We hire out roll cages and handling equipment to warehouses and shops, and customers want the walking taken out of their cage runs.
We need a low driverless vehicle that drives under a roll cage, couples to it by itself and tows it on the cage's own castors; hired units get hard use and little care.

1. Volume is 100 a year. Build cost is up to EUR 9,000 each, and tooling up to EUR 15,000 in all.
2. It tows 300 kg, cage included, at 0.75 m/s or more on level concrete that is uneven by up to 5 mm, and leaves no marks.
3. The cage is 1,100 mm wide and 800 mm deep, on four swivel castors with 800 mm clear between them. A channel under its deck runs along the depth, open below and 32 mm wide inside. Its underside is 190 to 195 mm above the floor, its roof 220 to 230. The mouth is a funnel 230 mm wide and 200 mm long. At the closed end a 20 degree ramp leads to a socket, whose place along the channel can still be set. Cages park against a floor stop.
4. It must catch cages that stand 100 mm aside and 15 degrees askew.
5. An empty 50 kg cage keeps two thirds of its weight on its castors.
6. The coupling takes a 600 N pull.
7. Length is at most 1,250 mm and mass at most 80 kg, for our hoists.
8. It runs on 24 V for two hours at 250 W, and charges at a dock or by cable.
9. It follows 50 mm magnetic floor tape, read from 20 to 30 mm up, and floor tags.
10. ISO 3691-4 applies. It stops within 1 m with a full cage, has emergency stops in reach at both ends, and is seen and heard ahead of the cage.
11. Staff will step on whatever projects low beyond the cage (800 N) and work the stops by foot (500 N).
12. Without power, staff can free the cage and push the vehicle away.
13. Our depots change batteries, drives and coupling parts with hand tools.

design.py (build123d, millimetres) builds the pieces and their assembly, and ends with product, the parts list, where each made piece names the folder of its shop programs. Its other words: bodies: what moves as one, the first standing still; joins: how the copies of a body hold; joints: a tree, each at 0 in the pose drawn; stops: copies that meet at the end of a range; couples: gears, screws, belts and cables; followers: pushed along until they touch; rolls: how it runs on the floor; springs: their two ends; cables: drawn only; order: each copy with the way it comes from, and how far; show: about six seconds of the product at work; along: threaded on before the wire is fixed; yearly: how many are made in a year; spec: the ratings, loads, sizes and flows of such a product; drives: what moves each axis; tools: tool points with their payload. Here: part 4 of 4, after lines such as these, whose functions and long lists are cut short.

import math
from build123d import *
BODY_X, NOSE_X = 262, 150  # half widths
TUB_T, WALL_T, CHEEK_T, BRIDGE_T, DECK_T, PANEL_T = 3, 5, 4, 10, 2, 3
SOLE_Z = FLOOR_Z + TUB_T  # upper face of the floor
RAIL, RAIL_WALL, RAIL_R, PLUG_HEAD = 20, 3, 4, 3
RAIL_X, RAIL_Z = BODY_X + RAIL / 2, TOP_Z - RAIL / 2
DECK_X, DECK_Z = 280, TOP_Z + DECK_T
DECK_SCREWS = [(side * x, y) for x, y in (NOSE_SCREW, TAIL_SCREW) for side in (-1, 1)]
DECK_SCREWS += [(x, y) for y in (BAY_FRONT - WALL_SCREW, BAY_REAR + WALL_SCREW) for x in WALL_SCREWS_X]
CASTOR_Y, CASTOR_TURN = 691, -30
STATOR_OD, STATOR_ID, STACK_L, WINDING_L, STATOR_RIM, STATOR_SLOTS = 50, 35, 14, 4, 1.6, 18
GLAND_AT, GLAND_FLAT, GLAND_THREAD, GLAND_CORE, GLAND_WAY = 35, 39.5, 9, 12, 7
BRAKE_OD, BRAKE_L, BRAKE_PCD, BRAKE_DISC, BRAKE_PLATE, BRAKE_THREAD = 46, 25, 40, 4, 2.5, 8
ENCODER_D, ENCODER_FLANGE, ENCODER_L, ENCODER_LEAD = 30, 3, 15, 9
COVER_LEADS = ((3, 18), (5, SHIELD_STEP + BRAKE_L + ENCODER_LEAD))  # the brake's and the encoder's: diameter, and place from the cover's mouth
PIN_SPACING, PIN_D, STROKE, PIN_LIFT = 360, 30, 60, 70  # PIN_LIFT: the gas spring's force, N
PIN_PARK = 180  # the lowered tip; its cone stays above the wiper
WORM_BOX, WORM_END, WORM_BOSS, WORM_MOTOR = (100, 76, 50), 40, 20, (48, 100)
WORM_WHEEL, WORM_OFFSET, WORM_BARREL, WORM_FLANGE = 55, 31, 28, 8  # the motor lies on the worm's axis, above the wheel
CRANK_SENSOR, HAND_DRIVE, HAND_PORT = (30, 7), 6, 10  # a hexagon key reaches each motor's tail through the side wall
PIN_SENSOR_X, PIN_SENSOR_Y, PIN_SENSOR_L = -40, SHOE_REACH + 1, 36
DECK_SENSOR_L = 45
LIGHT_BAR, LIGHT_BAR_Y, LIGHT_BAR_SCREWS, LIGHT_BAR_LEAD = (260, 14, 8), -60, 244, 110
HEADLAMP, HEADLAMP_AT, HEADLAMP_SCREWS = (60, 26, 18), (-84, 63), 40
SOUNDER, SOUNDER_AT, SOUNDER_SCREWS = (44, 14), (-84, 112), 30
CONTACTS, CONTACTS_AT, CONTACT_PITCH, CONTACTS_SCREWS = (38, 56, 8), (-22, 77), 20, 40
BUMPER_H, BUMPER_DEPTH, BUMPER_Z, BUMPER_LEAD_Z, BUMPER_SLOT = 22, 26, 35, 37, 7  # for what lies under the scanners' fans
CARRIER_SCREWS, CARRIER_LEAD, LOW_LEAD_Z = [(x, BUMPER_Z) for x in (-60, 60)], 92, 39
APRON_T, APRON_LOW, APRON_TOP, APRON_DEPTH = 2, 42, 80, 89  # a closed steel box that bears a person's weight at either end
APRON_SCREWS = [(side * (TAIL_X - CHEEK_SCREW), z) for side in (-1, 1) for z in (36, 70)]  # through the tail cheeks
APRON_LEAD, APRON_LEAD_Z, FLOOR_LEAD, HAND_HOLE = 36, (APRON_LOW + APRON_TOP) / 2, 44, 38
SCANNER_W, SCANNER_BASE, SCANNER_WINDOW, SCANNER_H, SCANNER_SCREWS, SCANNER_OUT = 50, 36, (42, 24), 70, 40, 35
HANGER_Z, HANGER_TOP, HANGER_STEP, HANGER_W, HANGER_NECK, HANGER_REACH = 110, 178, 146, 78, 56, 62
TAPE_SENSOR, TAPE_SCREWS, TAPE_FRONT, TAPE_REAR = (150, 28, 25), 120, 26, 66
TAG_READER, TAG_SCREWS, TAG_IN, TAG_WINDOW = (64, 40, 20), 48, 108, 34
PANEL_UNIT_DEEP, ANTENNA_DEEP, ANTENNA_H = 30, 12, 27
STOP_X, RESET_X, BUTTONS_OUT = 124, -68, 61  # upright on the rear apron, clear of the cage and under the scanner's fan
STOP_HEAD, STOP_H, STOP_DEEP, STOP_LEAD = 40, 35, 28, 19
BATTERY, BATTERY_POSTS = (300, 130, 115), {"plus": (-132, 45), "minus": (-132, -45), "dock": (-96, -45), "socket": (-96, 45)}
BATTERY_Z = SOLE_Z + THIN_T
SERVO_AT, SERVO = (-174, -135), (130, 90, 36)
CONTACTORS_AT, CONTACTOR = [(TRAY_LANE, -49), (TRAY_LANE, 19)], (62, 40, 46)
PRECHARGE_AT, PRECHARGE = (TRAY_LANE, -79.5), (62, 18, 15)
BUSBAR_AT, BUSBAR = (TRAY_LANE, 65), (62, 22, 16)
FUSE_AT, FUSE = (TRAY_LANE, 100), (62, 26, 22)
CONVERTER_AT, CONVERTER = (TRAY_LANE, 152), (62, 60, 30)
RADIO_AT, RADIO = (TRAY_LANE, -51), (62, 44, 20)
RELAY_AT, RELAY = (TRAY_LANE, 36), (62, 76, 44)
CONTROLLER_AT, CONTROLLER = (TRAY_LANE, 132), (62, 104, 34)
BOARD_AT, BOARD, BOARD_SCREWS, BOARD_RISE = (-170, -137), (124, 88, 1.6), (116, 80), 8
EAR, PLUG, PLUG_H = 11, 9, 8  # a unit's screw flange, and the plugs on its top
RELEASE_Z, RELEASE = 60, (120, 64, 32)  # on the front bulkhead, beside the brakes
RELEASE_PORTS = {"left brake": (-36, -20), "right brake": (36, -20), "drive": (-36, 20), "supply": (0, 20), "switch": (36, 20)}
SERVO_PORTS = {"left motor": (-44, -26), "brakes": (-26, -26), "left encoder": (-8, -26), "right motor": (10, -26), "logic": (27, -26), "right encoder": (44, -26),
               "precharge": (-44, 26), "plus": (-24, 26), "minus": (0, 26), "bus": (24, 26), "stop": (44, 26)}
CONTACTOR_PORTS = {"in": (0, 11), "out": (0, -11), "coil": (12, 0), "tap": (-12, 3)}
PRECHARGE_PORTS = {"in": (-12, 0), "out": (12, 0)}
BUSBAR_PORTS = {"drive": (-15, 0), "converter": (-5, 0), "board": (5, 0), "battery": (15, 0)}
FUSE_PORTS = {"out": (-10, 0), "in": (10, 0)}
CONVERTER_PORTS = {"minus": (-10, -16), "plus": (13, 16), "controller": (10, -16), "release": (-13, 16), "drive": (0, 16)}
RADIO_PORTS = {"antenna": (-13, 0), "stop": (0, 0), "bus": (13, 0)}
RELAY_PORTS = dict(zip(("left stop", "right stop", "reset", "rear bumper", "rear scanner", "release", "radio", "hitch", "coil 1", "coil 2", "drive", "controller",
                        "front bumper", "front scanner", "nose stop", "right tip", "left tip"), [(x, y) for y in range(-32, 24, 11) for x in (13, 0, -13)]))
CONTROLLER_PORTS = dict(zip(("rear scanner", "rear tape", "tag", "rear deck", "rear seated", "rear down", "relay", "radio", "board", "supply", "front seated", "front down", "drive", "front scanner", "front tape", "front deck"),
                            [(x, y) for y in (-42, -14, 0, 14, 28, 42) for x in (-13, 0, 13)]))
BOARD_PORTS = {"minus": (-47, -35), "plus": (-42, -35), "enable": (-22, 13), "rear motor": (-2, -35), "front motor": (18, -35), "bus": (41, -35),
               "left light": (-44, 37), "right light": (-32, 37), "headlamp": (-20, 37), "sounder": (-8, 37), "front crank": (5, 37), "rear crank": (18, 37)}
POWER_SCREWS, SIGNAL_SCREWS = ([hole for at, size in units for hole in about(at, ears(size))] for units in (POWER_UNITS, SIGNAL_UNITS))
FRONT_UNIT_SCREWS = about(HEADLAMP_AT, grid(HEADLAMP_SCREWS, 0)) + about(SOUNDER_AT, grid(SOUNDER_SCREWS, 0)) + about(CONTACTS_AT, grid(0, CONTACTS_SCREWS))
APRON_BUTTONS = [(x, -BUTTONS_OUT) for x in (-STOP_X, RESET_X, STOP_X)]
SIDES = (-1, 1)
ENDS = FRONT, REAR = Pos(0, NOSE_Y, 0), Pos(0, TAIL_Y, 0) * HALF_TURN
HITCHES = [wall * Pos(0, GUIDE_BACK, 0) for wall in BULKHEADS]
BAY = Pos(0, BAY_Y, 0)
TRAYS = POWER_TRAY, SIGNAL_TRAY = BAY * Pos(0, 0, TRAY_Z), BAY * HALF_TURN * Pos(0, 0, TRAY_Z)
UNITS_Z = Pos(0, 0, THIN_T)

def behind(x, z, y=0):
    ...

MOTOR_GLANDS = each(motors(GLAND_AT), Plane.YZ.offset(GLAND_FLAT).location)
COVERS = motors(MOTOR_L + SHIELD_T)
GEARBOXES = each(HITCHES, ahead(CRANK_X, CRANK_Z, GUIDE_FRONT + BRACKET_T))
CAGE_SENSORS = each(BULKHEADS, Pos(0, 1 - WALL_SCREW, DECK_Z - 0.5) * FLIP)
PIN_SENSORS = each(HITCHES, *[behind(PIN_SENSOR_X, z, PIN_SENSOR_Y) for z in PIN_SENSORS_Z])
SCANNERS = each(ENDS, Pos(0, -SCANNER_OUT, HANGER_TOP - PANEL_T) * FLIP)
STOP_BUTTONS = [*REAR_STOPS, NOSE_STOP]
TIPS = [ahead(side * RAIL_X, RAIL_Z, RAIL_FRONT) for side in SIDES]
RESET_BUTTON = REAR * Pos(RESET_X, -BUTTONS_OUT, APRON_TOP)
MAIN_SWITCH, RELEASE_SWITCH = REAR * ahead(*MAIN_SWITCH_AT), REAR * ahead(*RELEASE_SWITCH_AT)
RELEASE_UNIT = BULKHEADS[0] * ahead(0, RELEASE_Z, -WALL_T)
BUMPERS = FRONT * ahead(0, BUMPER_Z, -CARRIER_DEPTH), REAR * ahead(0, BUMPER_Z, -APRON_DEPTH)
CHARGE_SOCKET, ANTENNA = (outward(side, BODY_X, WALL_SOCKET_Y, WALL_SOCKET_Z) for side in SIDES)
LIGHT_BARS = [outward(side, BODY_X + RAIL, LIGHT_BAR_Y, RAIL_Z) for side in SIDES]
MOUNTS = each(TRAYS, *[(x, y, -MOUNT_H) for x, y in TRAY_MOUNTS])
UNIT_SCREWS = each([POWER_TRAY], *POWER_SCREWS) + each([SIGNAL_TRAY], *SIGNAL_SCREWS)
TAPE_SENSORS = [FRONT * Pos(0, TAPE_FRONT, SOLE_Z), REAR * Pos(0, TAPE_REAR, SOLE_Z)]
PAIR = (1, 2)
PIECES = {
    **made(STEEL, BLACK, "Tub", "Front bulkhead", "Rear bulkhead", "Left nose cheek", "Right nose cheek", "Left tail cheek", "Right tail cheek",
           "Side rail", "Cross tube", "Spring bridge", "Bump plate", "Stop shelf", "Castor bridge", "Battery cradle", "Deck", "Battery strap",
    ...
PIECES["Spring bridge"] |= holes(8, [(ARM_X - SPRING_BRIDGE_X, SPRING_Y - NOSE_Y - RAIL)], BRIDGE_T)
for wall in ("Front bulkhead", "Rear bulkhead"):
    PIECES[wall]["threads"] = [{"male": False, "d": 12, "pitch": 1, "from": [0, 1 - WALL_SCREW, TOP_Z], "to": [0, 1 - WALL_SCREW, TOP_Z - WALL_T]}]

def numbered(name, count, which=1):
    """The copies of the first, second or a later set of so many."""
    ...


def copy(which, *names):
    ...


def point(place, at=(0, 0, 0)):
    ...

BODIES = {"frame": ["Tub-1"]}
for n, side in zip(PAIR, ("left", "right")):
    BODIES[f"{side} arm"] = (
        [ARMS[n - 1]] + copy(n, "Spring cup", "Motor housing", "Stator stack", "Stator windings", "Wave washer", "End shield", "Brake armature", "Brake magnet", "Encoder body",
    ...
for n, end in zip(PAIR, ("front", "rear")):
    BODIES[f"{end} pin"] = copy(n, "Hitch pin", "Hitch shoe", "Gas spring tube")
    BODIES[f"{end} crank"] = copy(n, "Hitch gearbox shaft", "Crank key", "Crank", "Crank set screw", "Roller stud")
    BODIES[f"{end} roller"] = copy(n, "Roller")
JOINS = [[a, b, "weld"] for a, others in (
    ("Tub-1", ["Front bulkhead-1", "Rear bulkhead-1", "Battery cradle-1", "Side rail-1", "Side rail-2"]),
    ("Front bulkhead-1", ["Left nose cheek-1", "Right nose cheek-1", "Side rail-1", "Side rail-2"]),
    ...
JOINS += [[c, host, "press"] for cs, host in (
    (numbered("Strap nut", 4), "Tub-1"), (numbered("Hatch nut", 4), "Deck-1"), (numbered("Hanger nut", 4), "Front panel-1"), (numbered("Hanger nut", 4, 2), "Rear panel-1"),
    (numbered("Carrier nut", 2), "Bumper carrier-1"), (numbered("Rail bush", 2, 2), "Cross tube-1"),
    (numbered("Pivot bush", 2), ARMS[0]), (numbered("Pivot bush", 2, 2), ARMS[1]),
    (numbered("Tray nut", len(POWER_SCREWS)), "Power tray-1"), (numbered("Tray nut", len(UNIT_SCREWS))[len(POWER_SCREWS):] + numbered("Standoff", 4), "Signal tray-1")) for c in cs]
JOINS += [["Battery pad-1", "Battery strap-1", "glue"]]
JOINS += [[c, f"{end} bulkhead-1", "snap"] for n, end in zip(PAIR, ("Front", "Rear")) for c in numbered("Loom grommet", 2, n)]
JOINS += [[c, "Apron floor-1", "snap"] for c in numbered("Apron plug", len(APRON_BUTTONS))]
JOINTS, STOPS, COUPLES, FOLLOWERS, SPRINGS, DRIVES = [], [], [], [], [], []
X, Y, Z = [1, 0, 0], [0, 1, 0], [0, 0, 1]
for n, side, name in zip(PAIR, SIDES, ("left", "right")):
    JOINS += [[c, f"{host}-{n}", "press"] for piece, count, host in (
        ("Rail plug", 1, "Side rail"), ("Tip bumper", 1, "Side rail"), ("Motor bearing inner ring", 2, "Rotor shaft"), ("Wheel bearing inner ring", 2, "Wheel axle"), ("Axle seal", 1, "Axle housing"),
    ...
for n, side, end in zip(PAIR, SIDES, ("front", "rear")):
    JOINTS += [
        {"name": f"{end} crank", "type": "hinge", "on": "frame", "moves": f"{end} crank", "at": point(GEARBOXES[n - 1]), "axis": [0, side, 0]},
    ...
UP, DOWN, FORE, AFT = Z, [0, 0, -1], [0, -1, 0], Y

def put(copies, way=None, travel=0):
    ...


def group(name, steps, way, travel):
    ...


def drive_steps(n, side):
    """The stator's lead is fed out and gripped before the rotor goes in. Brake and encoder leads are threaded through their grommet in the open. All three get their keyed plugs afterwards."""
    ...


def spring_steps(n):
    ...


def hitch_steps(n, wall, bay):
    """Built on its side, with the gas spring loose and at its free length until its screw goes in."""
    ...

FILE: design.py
def panel_steps(n, end, out, inside, grommets, carrier=()):
    """What both end panels carry."""
    one = lambda *names: copy(n, *names)
    several = lambda name, count: numbered(name, count, n)
    return [put([f"{end} panel-1"]), put(several("Hanger nut", 4), inside, 5), put(grommets, out, 10), *carrier,
            put(one("Tape sensor"), UP, 10), put(several("Sensor screw", 2), DOWN, 10), put(one("Scanner hanger"), out, 10), put(several("Hanger screw", 4), out, 10),
            put(one("Scanner body", "Scanner window"), out, 70), put(several("Scanner screw", 4), UP, 10)]


def tray_steps(tray, nuts, units):
    return [put([tray]), put(nuts, DOWN, 5), put(units, UP, 10), put([nut.replace("Tray nut", "Unit screw") for nut in nuts], UP, 10)]


LEFT, RIGHT = [-1, 0, 0], X
TRAY_NUTS = numbered("Tray nut", len(UNIT_SCREWS))

CARRIER_STEPS = [put(["Bumper carrier-1"]), put(numbered("Carrier nut", 2), FORE, 5), put(["Front bumper-1"], FORE, 10), put(numbered("Bumper screw", 2), AFT, 10)]
STOP_STEPS = [[put(copy(n, "Stop button body", "Stop button head", "Stop button contacts"), UP, 35), put(copy(n, "Stop button nut"), DOWN, 40)] for n in range(1, len(STOP_BUTTONS) + 1)]
APRON_STEPS = [
    put(["Rear apron-1"]), put(["Apron root-1"], FORE, 10), put(numbered("Apron wall", 2), DOWN, 60), put(["Apron floor-1"], DOWN, 25),
    put(["Apron grommet-1"], DOWN, 10), put(["Rear bumper-1"], AFT, 10), put(numbered("Bumper screw", 6)[2:], FORE, 10), *STOP_STEPS[0], *STOP_STEPS[1],
    put(["Reset button-1"], UP, 35), put(["Panel nut-5"], DOWN, 40), put(numbered("Apron plug", len(APRON_BUTTONS)), DOWN, 10)]
ORDER = [
    put(["Tub-1"]), put(["Battery cradle-1"], UP, 150), put(["Front bulkhead-1"], FORE, 10), put(["Rear bulkhead-1"], AFT, 10),
    put(["Left nose cheek-1", "Right nose cheek-1"], FORE, 50), put(["Left tail cheek-1", "Right tail cheek-1"], AFT, 50),
    put(numbered("Bump plate", 2), UP, 40), put(["Cross tube-1"], UP, 30), put(["Stop shelf-1"], DOWN, 10),
    put(["Spring bridge-1", "Spring bridge-2", "Castor bridge-1"], UP, 20), put(["Side rail-1"], LEFT, 10), put(["Side rail-2"], RIGHT, 10),
    put(numbered("Strap nut", 4), DOWN, 5), put(numbered("Tip bumper", 2), FORE, 15), put(numbered("Rail plug", 2), AFT, 15),
    put(["Rail grommet-1"], RIGHT, 10), put(["Rail grommet-2"], LEFT, 10), put(numbered("Bump stop", 2), DOWN, 10),
    put(numbered("Loom grommet", 2) + numbered("Lamp grommet", 2), AFT, 15), put(numbered("Loom grommet", 2, 2), FORE, 15), put(["Rail bush-1"], RIGHT, 25), put(["Rail bush-2"], LEFT, 25),
    put(numbered("Rail bush", 2, 2), FORE, 25), put(["Brake release unit-1"], FORE, 10), put(numbered("Release unit screw", 2), FORE, 10)]
for n, side in zip(PAIR, SIDES):
    ORDER += [*group(f"drive {n}", drive_steps(n, side) + spring_steps(n), DOWN, 170), put(numbered("Pivot block screw", 4, n), AFT, 20),
              put(copy(n, "Castor plate", "Castor fork", "Castor wheel"), DOWN, 160), {"put": numbered("Castor screw", 4, n)[3:], "path": [[0, 0, -14], [0, 110, 0]]},
              put(numbered("Castor screw", 4, n)[:3], DOWN, 15)]
for n, wall, bay in zip(PAIR, (FORE, AFT), (AFT, FORE)):
    ORDER += [{"group": f"hitch {n}", "steps": hitch_steps(n, wall, bay)}, {"put": [f"@hitch {n}"], "path": [[0, 8 * bay[1], 0], [0, 0, 200]]}, put(numbered("Hitch screw", 4, n), wall, 25),
              put(copy(n, "Cage sensor"), UP, 50), put(copy(n, "Cage sensor nut"), DOWN, 40)]
for n in range(1, len(MOUNTS) + 1):
    ORDER += [put(numbered("Mount plate", 2, n) + copy(n, "Mount rubber"), UP, 150)]
ORDER += [
    put(numbered("Mount screw", len(MOUNTS)), DOWN, 10), *STOP_STEPS[2],
    *group("power tray", tray_steps("Power tray-1", TRAY_NUTS[:len(POWER_SCREWS)], copy(1, "Servo drive", "Precharge resistor", "Busbar", "Main fuse", "Converter") + numbered("Contactor", 2)), UP, 140),
    *group("signal tray", tray_steps("Signal tray-1", TRAY_NUTS[len(POWER_SCREWS):], copy(1, "Radio", "Safety relay", "Controller"))
           + [put(numbered("Standoff", 4), DOWN, 10), put(["Hitch and lamp board-1"], UP, 10), put(numbered("Board screw", 4), UP, 10)], UP, 140),
    put(numbered("Tray screw", len(MOUNTS)), UP, 10),
    put(numbered("Cable hoop", 6), UP, 60), put(numbered("Hoop screw", 2) + ["Hoop screw-5"], LEFT, 10), put(numbered("Hoop screw", 2, 2) + ["Hoop screw-6"], RIGHT, 10),
    put(["Charge socket-1"], LEFT, 35), put(["Panel nut-3"], RIGHT, 30), put(["Antenna-1"], RIGHT, 35), put(["Panel nut-4"], LEFT, 30),
    *group("front panel", panel_steps(1, "Front", FORE, AFT, ["Panel grommet-1"], [*group("front bumper", CARRIER_STEPS, FORE, 10), put(numbered("Carrier screw", 2), AFT, 10)]) + [
        put(["Headlamp body-1", "Headlamp lens-1"], FORE, 10), put(["Sounder-1"], FORE, 10), put(copy(1, "Contact block", "Plus contact", "Minus contact"), FORE, 70),
        put(numbered("Fitting screw", len(FRONT_UNIT_SCREWS)), AFT, 10)], FORE, 60), put(numbered("Panel screw", 4), FORE, 10),
    *group("rear panel", panel_steps(2, "Rear", AFT, FORE, numbered("Panel grommet", 5)[1:]) + [
        put(["Tag reader-1"], UP, 10), put(numbered("Sensor screw", 2, 3), DOWN, 10),
        put(["Main switch-1", "Brake release switch-1"], AFT, 40), put(numbered("Panel nut", 2), FORE, 30)], AFT, 150), put(numbered("Panel screw", 4, 2), AFT, 10),
    *group("apron", APRON_STEPS, AFT, 100), put(numbered("Apron screw", len(APRON_SCREWS)), FORE, 100),
    put(["Light bar-1"], LEFT, 10), put(numbered("Light bar screw", 2), LEFT, 10), put(["Light bar-2"], RIGHT, 10), put(numbered("Light bar screw", 2, 2), RIGHT, 10),
    *group("deck", [put(["Deck-1"]), put(numbered("Hatch nut", 4), DOWN, 5)], UP, 70), put(numbered("Deck screw", len(DECK_SCREWS)), UP, 10),
    put(["Battery-1"], UP, 150), *group("strap", [put(["Battery strap-1"]), put(["Battery pad-1"], DOWN, 130)], UP, 150), put(numbered("Strap screw", 4), UP, 150),
    put(["Battery hatch-1"], UP, 10), put(numbered("Hatch screw", 4), UP, 10)]


# The harness
def leaves(place, at=(0, 0, 0), way=(0, 0, 1)):
    """Where a cable leaves a part, and which way."""
    start = (place * Pos(*at)).position
    return start, (place * Pos(*at) * Pos(*way)).position - start


def sockets(tray, at, size, ports):
    return {name: leaves(tray * UNITS_Z * Pos(at), (x, y, size[2] + PLUG_H)) for name, (x, y) in ports.items()}


def through_panel(end, x, z):
    return leaves(end * behind(x, z))


servo, precharge, busbar, fuse, converter, contactor_1, contactor_2 = (sockets(POWER_TRAY, *unit_at) for unit_at in (
    (SERVO_AT, SERVO, SERVO_PORTS), (PRECHARGE_AT, PRECHARGE, PRECHARGE_PORTS), (BUSBAR_AT, BUSBAR, BUSBAR_PORTS), (FUSE_AT, FUSE, FUSE_PORTS), (CONVERTER_AT, CONVERTER, CONVERTER_PORTS),
    *[(at, CONTACTOR, CONTACTOR_PORTS) for at in CONTACTORS_AT]))
radio, relay, controller = (sockets(SIGNAL_TRAY, *unit_at) for unit_at in ((RADIO_AT, RADIO, RADIO_PORTS), (RELAY_AT, RELAY, RELAY_PORTS), (CONTROLLER_AT, CONTROLLER, CONTROLLER_PORTS)))
board = {name: leaves(SIGNAL_TRAY * Pos(BOARD_AT), (x, y, BOARD_RISE + BOARD[2])) for name, (x, y) in BOARD_PORTS.items()}
battery = {name: leaves(BAY * Pos(x, y, BATTERY_Z + BATTERY[2] + 6), (8 * dx, 8 * dy, 0), (dx, dy, 0)) for (name, (x, y)), (dx, dy) in zip(BATTERY_POSTS.items(), ((-1, 0), (-1, 0), (0, -1), (0, 1)))}
switch = {name: leaves(MAIN_SWITCH, (x, y, -PANEL_UNIT_DEEP), DOWN) for name, (x, y) in (("in", (6, -2)), ("drive", (0, 6)), ("logic", (-6, -2)))}
release_switch = {name: leaves(RELEASE_SWITCH, (x, 0, -PANEL_UNIT_DEEP), DOWN) for name, x in (("unit", 5), ("relay", -5))}
release = {name: leaves(RELEASE_UNIT, (x, y, RELEASE[2] + PLUG_H)) for name, (x, y) in RELEASE_PORTS.items()}
windings = [leaves(gland, (0, 0, STATOR_OD / 2 - 3 - GLAND_FLAT)) for gland in MOTOR_GLANDS]
brakes, encoders = ([leaves(cover, (d / 2, 0, z), X) for cover in COVERS] for d, (_, z) in zip((BRAKE_OD, ENCODER_D), COVER_LEADS))
stop_buttons = [leaves(button, (0, 10, -STOP_LEAD), Y) for button in STOP_BUTTONS]
tips = [leaves(tip, way=DOWN) for tip in TIPS]
bumpers = [leaves(edge, (x, BUMPER_LEAD_Z - BUMPER_Z, 0), DOWN) for edge, x in zip(BUMPERS, (CARRIER_LEAD, APRON_LEAD))]
scanners = [{name: leaves(scanner, (way * SCANNER_W / 2, 0, HANGER_TOP - PANEL_T - RAIL_Z), (way, 0, 0)) for name, way in (("stop", side), ("fields", -side))} for scanner, side in zip(SCANNERS, (1, -1))]
tapes = [leaves(sensor, (TAPE_SENSOR[0] / 4, 0, TAPE_SENSOR[2] + PLUG_H)) for sensor in TAPE_SENSORS]
tag = leaves(REAR * Pos(0, TAG_IN, SOLE_Z), (TAG_READER[0] / 4, 0, TAG_READER[2] + PLUG_H))
cage_sensors = [leaves(sensor, (0, 0, DECK_SENSOR_L)) for sensor in CAGE_SENSORS]
pin_sensors = [leaves(sensor, (0, 0, PIN_SENSOR_L)) for sensor in PIN_SENSORS]
hitch_motors = [leaves(gearbox, (WORM_BOX[0] - WORM_END + WORM_MOTOR[1] / 2, WORM_OFFSET + WORM_MOTOR[0] / 2, -WORM_BOX[2] / 2), Y) for gearbox in GEARBOXES]
crank_sensors = [leaves(gearbox, (0, CRANK_SENSOR[0] / 2, -WORM_BOX[2] - CRANK_SENSOR[1] / 2), Y) for gearbox in GEARBOXES]
light_bars = [leaves(lamp, (LIGHT_BAR_LEAD, 0, 0), DOWN) for lamp in LIGHT_BARS]
reset, charge_socket = leaves(RESET_BUTTON, (0, 10, -STOP_LEAD), Y), leaves(CHARGE_SOCKET, (0, 0, -PANEL_UNIT_DEEP), DOWN)
antenna = leaves(ANTENNA, (0, 0, -ANTENNA_DEEP), DOWN)


def cable(d, colour, start, end, route, arm=None):
    """Each word of the route runs the cable along one axis, or slantwise along those that commas join: to that coordinate, or, without a number, to that of its end.
    A motor's cable goes with its arm as far as the first bend, which takes up the swing."""
    corners = [start[0]]
    for word in route.split():
        corner = list(corners[-1])
        for move in word.split(","):
            axis = "xyz".index(move[0])
            corner[axis] = float(move[1:]) if move[1:] else list(end[0])[axis]
        corners.append(Vector(corner))
    corners[-1] = end[0]
    points, radius = [start], 3.5 * d
    for before, corner, after in zip(corners, corners[1:], corners[2:]):
        a, b = (corner - before).normalized(), (after - corner).normalized()
        half = math.radians(a.get_angle(b) / 2)
        run, rise = radius * math.tan(half), radius / math.cos(half) - radius
        bend = [(corner - a * run, a), (corner + (b - a).normalized() * rise, (a + b).normalized()), (corner + b * run, b)]
        points += [(p, way) for p, way in bend if (p - points[-1][0]).length > 3]
    points = [(p, way) for p, way in points if (p - end[0]).length > 3] + [(end[0], -end[1])]
    return {"d": d, "finish": f"{colour} rubber",
            "through": [[arm if arm and n < 2 else "frame", [round(v, 2) for v in p], [round(v, 3) for v in way]] for n, (p, way) in enumerate(points)]}


# Rails.
#   Battery rail: the LiFePO4 pack, 25.6 V, 30 A, through the main fuse and the main switch on 4 mm2 (2.5 mm2 to the converter and to the board); the minus returns over the busbar.
#     The charging contacts and the charge socket go to the pack's own protected charge inputs, 20 A, which are dead until it senses a charger.
#     The charger's sprung arm reaches the contacts between bumper and scanner.
#   Drive rail: the battery rail through both contactors in series to the servo drive, 2 x 9 A rated and 2 x 14.5 A peak. For each wheel the drive has
#     a three-phase output (orange), an encoder input with 5 V (green) and a brake output of 24 V 0.3 A (black), which passes through the brake release unit.
#     Contactor 2 closes first, and charges the drive's DC link with 2.9 A at most through the 10 ohm resistor that bridges contactor 1; that closes 0.5 s later, on a full link.
#   Hitch rail: the battery rail ahead of the contactors, through the board's 15 A fuse: two hitch motors, 3 A rated and 5 A peak each, and 0.5 A of lamps. They run at standstill only.
#   Control rail: the converter, 24 V, 6 A, of which 1.5 A are used: the release unit's charger, the servo drive's logic, so that its encoders count on through every stop,
#     and the controller, which passes it on to the relay, the radio and the sensors.
#   Standby rail: the release unit's own pack, 24 V, 0.6 A for an hour, for the two brakes alone.
#   Board rail: 5 V, 0.1 A, from the board's own regulator.
# Drivers and inputs.
#   Safety relay (yellow; scanners black): the three stop buttons, the radio's remote stop, both bumpers, both tip bumpers, both scanners, the brake release switch and the reset button.
#     Every stop is a safe stop 1. The relay at once opens the drive's SS1 input and the board's enable loop, whose relay cuts the hitch motors. The drive ramps down under power
#     and steering at 0.5 m/s2, which takes 184 N with the full cage: 1.8 s and 0.86 m from full speed. At standstill, at once if the ramp is not kept, and after 2 s at the latest,
#     STO and SBC cut the torque and set the brakes. These are holding brakes: 125 N at each wheel, which is less than its grip, so they do not lock it if the power fails.
#     A scanner's stop leaves the contactors shut, clears by itself once its field is free, and does not bar the reset. All others drop both contactors after the 2 s, and need the reset.
#   Controller (grey; buses purple): both tape sensors, the tag reader, both cage sensors, four pin sensors, the radio, and the buses to the servo drive and the board.
#     By each scanner's second lead it picks the fields and reads the slow zone, in the way of travel only: 1.2 m long at full speed, and as wide as the cage when towing.
#     The front field is never narrower than the vehicle, and reaches 150 past the lamp arms; at the charger it has a notch for the charger's arm. The rear one is short and narrow,
#     at 0.1 m/s, between a cage's castors. The bumpers act at that creep, where the train stops within 15 mm.
#   Board: a low-side switch with a shunt for each hitch motor (turning one way only, held to 5 A), and one for each light bar, the headlamp and the sounder.
#     It stops each crank at its dead centres by the crank sensor, wherever the pin stands; the pin sensors only tell whether the cage is hitched.
# With a flat battery or a fault: the release switch on the tail opens both brakes from the standby pack and holds the drives off, and a 6 mm hexagon key
#   through each side wall winds a pin down.
CABLES = [
    cable(6, "orange", windings[0], servo["left motor"], "y102 z156 x-30 z112 x-108 y260 x y z", "left arm"),
    cable(6, "orange", windings[1], servo["right motor"], "y118 z120 x-108 y x z", "right arm"),
    cable(5, "green", encoders[0], servo["left encoder"], "y110 z112 x-100 y242 z148 x y z", "left arm"),
    cable(5, "green", encoders[1], servo["right encoder"], "y110 z128 x-92 y244 z86 x z122 y z", "right arm"),
    cable(3, "black", brakes[0], release["left brake"], "y98 z y", "left arm"),
    cable(3, "black", brakes[1], release["right brake"], "y98 z y", "right arm"),
    cable(4, "black", release["drive"], servo["brakes"], "y96 z128 x-100 y z156 x z"),
    cable(3, "black", release["supply"], converter["release"], "y98 x-70 y140 z120 x-100 y220 z142 x y z"),
    cable(3, "black", release_switch["unit"], release["switch"], "y690 y670,z88 y592 x78 z112 y556 x240 z134 y226 y206,z120 y188 x100 y88 x z y"),
    cable(3, "yellow", release_switch["relay"], relay["release"], "y690 y670,z88 y626 z120 y568 z142 x y z"),
    cable(6, "black", through_panel(FRONT, *CONTACTS_AT), battery["dock"], "y-60 z128 y0 x-108 y258 x-54 z86 x z y"),
    cable(6, "black", charge_socket, battery["socket"], "x-204 z74 x z y"),
    cable(4, "red", battery["plus"], fuse["in"], "x z92 y z"),
    cable(4, "black", battery["minus"], busbar["battery"], "x z114 y z"),
    cable(4, "red", switch["in"], fuse["out"], "y690 y670,z86 y604 z128 y526 x y496 z84 y z"),
    cable(4, "red", switch["drive"], contactor_2["in"], "y690 y670,z94 y600 x-28 z66 x-78 z120 y512 x y z"),
    cable(3, "red", switch["logic"], converter["plus"], "y690 y670,z86 y594 x-78 z112 y x z"),
    cable(4, "red", contactor_2["out"], contactor_1["in"], "z118 y z"),
    cable(4, "red", contactor_1["out"], servo["plus"], "z130 x-248 y z102 x z"),
    cable(3, "red", contactor_1["tap"], precharge["in"], "z116 y z"),
    cable(3, "red", precharge["out"], servo["precharge"], "z78 x-184 z100 x y z"),
    cable(3, "black", converter["drive"], servo["logic"], "z100 y512 x-244 y228 x y z"),
    cable(4, "black", busbar["drive"], servo["minus"], "z102 y404 x-204 y292 x y z"),
    cable(3, "black", busbar["converter"], converter["minus"], "z106 x-252 y x z"),
    cable(3, "red", contactor_2["tap"], board["plus"], "z136 y488 x y z"),
    cable(3, "black", busbar["board"], board["minus"], "z78 y484 z43 x24 z64 x y z"),
    cable(4, "black", converter["controller"], controller["supply"], "z152 y292 x y z"),
    cable(4, "purple", servo["bus"], controller["drive"], "z98 x-108 z142 x204 y x z"),
    cable(4, "yellow", servo["stop"], relay["drive"], "z98 y286 z126 x192 y x z"),
    cable(4, "black", hitch_motors[0], board["front motor"], "z160 x224 y x z"),
    cable(4, "black", hitch_motors[1], board["rear motor"], "z156 x y z"),
    cable(3, "grey", crank_sensors[0], board["front crank"], "z110 x186 y x z"),
    cable(3, "grey", crank_sensors[1], board["rear crank"], "z110 x24 y z62 x z"),
    cable(4, "grey", controller["relay"], relay["controller"], "z122 y z"),
    cable(4, "black", scanners[0]["stop"], relay["front scanner"], "x54 y134 x108 z120 y172 x256 z152 y z112 x z"),
    cable(4, "black", scanners[0]["fields"], controller["front scanner"], "x-54 y62 z112 x108 y x z"),
    cable(4, "black", scanners[1]["stop"], relay["rear scanner"], "x54 y752 y738,z146 y598 x26 z x78 z120 y560 x y z"),
    cable(4, "black", scanners[1]["fields"], controller["rear scanner"], "x-54 y752 y738,z146 y616 z100 x78 z128 y484 z100 x196 y312 x y z"),
    cable(3, "yellow", stop_buttons[0], relay["right stop"], "y776 x96,y756 x38 y686 x70 z128 y544 z106 x y z"),
    cable(3, "yellow", stop_buttons[1], relay["left stop"], "y776 x-96,y756 x-38 y716 z128 x62 y568 x40 z150 x y z"),
    cable(3, "yellow", stop_buttons[2], relay["nose stop"], "y-10 y30,z120 y56 x100 y72 y96,z112 y168 z85 x256 y z108 x z"),
    cable(3, "yellow", tips[0], relay["left tip"], "y-180 y-120,x-276.5 y30 x-238 y100 y130,z138 y284 x188 z116 x y z"),
    cable(3, "yellow", tips[1], relay["right tip"], "y-180 y-120,x276.5 y30 x238 y100 y130,z138 y252 x180 z85 y284 x z108 y z"),
    cable(3, "yellow", reset, relay["reset"], "y772 x34 y604 x70 z112 y568 z90 x z118 y z"),
    cable(3, "yellow", bumpers[0], relay["front bumper"], "y-70 x134 z136 y30 y60,z128 y140 x108 y172 z152 y284 x z116 y z"),
    cable(3, "yellow", bumpers[1], relay["rear bumper"], "y777 z61 y764 y750,x-34 y694 x-70 z112 y510 z140 y446 x228 y x z"),
    cable(3, "yellow", radio["stop"], relay["radio"], "z80 y384 x186 y z104 x z"),
    cable(3, "yellow", contactor_1["coil"], relay["coil 1"], "z132 y288 z156 x210 z120 y x z"),
    cable(3, "yellow", contactor_2["coil"], relay["coil 2"], "z120 x-230 y290 x186 y x z"),
    cable(4, "yellow", board["enable"], relay["hitch"], "z110 y x z"),
    cable(4, "grey", tapes[0], controller["front tape"], "z128 y132 x92 y178 x z100 y z"),
    cable(4, "grey", tapes[1], controller["rear tape"], "z76 x70 y610 z120 y552 x z154 y524 z126 y z"),
    cable(4, "grey", tag, controller["tag"], "z112 x62 y550 x248 z140 y x z"),
    cable(3, "grey", cage_sensors[0], controller["front deck"], "z96 y100 z120 x92 y z144 x z"),
    cable(3, "grey", cage_sensors[1], controller["rear deck"], "z98 x-40 z120 x-62 y512 z144 y450 x212 z104 y x z"),
    cable(3, "purple", radio["bus"], controller["radio"], "z104 x186 y x z"),
    cable(3, "black", antenna, radio["antenna"], "x z92 y z"),
    cable(3, "purple", board["bus"], controller["board"], "z124 y518 x228 y256 x z102 y z"),
    cable(3, "grey", pin_sensors[0], controller["front seated"], "y272 z144 x y z"),
    cable(3, "grey", pin_sensors[1], controller["front down"], "y286 x186 y z94 x z"),
    cable(3, "grey", pin_sensors[2], controller["rear seated"], "y460 x244 z64 y272 z96 x y z"),
    cable(3, "grey", pin_sensors[3], controller["rear down"], "y462 z72 x186 y z94 x z"),
    cable(3, "black", light_bars[0], board["left light"], "x-242 y100 y130,z138 y z160 x z"),
    cable(3, "black", light_bars[1], board["right light"], "x242 y100 y130,z138 y272 x z96 y z"),
    cable(3, "black", through_panel(FRONT, *HEADLAMP_AT), board["headlamp"], "y-66 z134 x70 y140 z112 x92 y232 x z60 y z"),
    cable(3, "black", through_panel(FRONT, *SOUNDER_AT), board["sounder"], "y-70 x78 z150 y140 x100 z128 y164 z152 x250 z130 y444 x z108 y z"),
]

# It tows a cage of 300 kg, which stays on its own castors: a pin carries no more of it than its gas spring pushes.
# The tyres' grip limits the steering: with that cage it follows curves, and it turns on the spot only with a lighter one.
PEAK_PULL = 600  # N, of both drives
product = {
    "name": "Cage cart towing AGV",
    "yearly": 100,
    "pieces": PIECES, "bodies": BODIES, "joins": JOINS, "joints": JOINTS, "stops": STOPS, "couples": COUPLES, "followers": FOLLOWERS, "springs": SPRINGS, "drives": DRIVES,
    "tools": [{"on": f"Hitch pin-{n}", "at": point(HITCHES[n - 1], (0, 0, PIN_PARK + STROKE)), "payload_kg": PIN_LIFT / 10} for n in PAIR],
    "rolls": {"along": FORE, "wheels": [["left wheel", *numbered("Tyre", 2)], ["right wheel", *numbered("Tyre", 2, 2)], ["left castor", "Castor wheel-1"], ["right castor", "Castor wheel-2"]]},
    "cables": CABLES,
    "order": ORDER,
    "show": [
        {"light": True, "seconds": 0.3},
        {"move": {"front crank": 180, "rear crank": 180}, "seconds": 1.5},
        {"move": {"roll": -200, "left swivel": -180 - CASTOR_TURN, "right swivel": -180 - CASTOR_TURN}, "seconds": 0.7},
        {"move": {"rear crank": 360}, "seconds": 1.5},
        {"move": {"roll": -200 - PIN_SPACING}, "seconds": 0.8},
        {"move": {"front crank": 360}, "seconds": 1.5},
        {"move": {"roll": -700}, "seconds": 0.5},
        {"move": {"roll": -550, "left swivel": -CASTOR_TURN, "right swivel": -CASTOR_TURN}, "seconds": 0.6},
        {"move": {"roll": 200}, "seconds": 1.3}],
    "spec": {
        "grams": 60000,
        "size": [2 * (BODY_X + RAIL + LIGHT_BAR[2]), None, PIN_PARK + STROKE],
        "volts": 24, "watts": 250, "run_hours": 2,
        "loads": [{"on": f"Hitch pin-{n}", "newtons": PEAK_PULL, "way": AFT, "at": point(HITCHES[n - 1], (0, 0, DECK_Z + STROKE - 15))} for n in PAIR]
                 + [{"on": "Rear apron-1", "newtons": 800, "way": DOWN, "at": point(REAR, (-220, 10 - APRON_DEPTH, APRON_TOP))},  # a person steps on its end
                    {"on": "Rear apron-1", "newtons": 500, "way": DOWN, "at": point(REAR, (-STOP_X - 15, -BUTTONS_OUT, APRON_TOP))}]},  # a stop is worked by foot
}
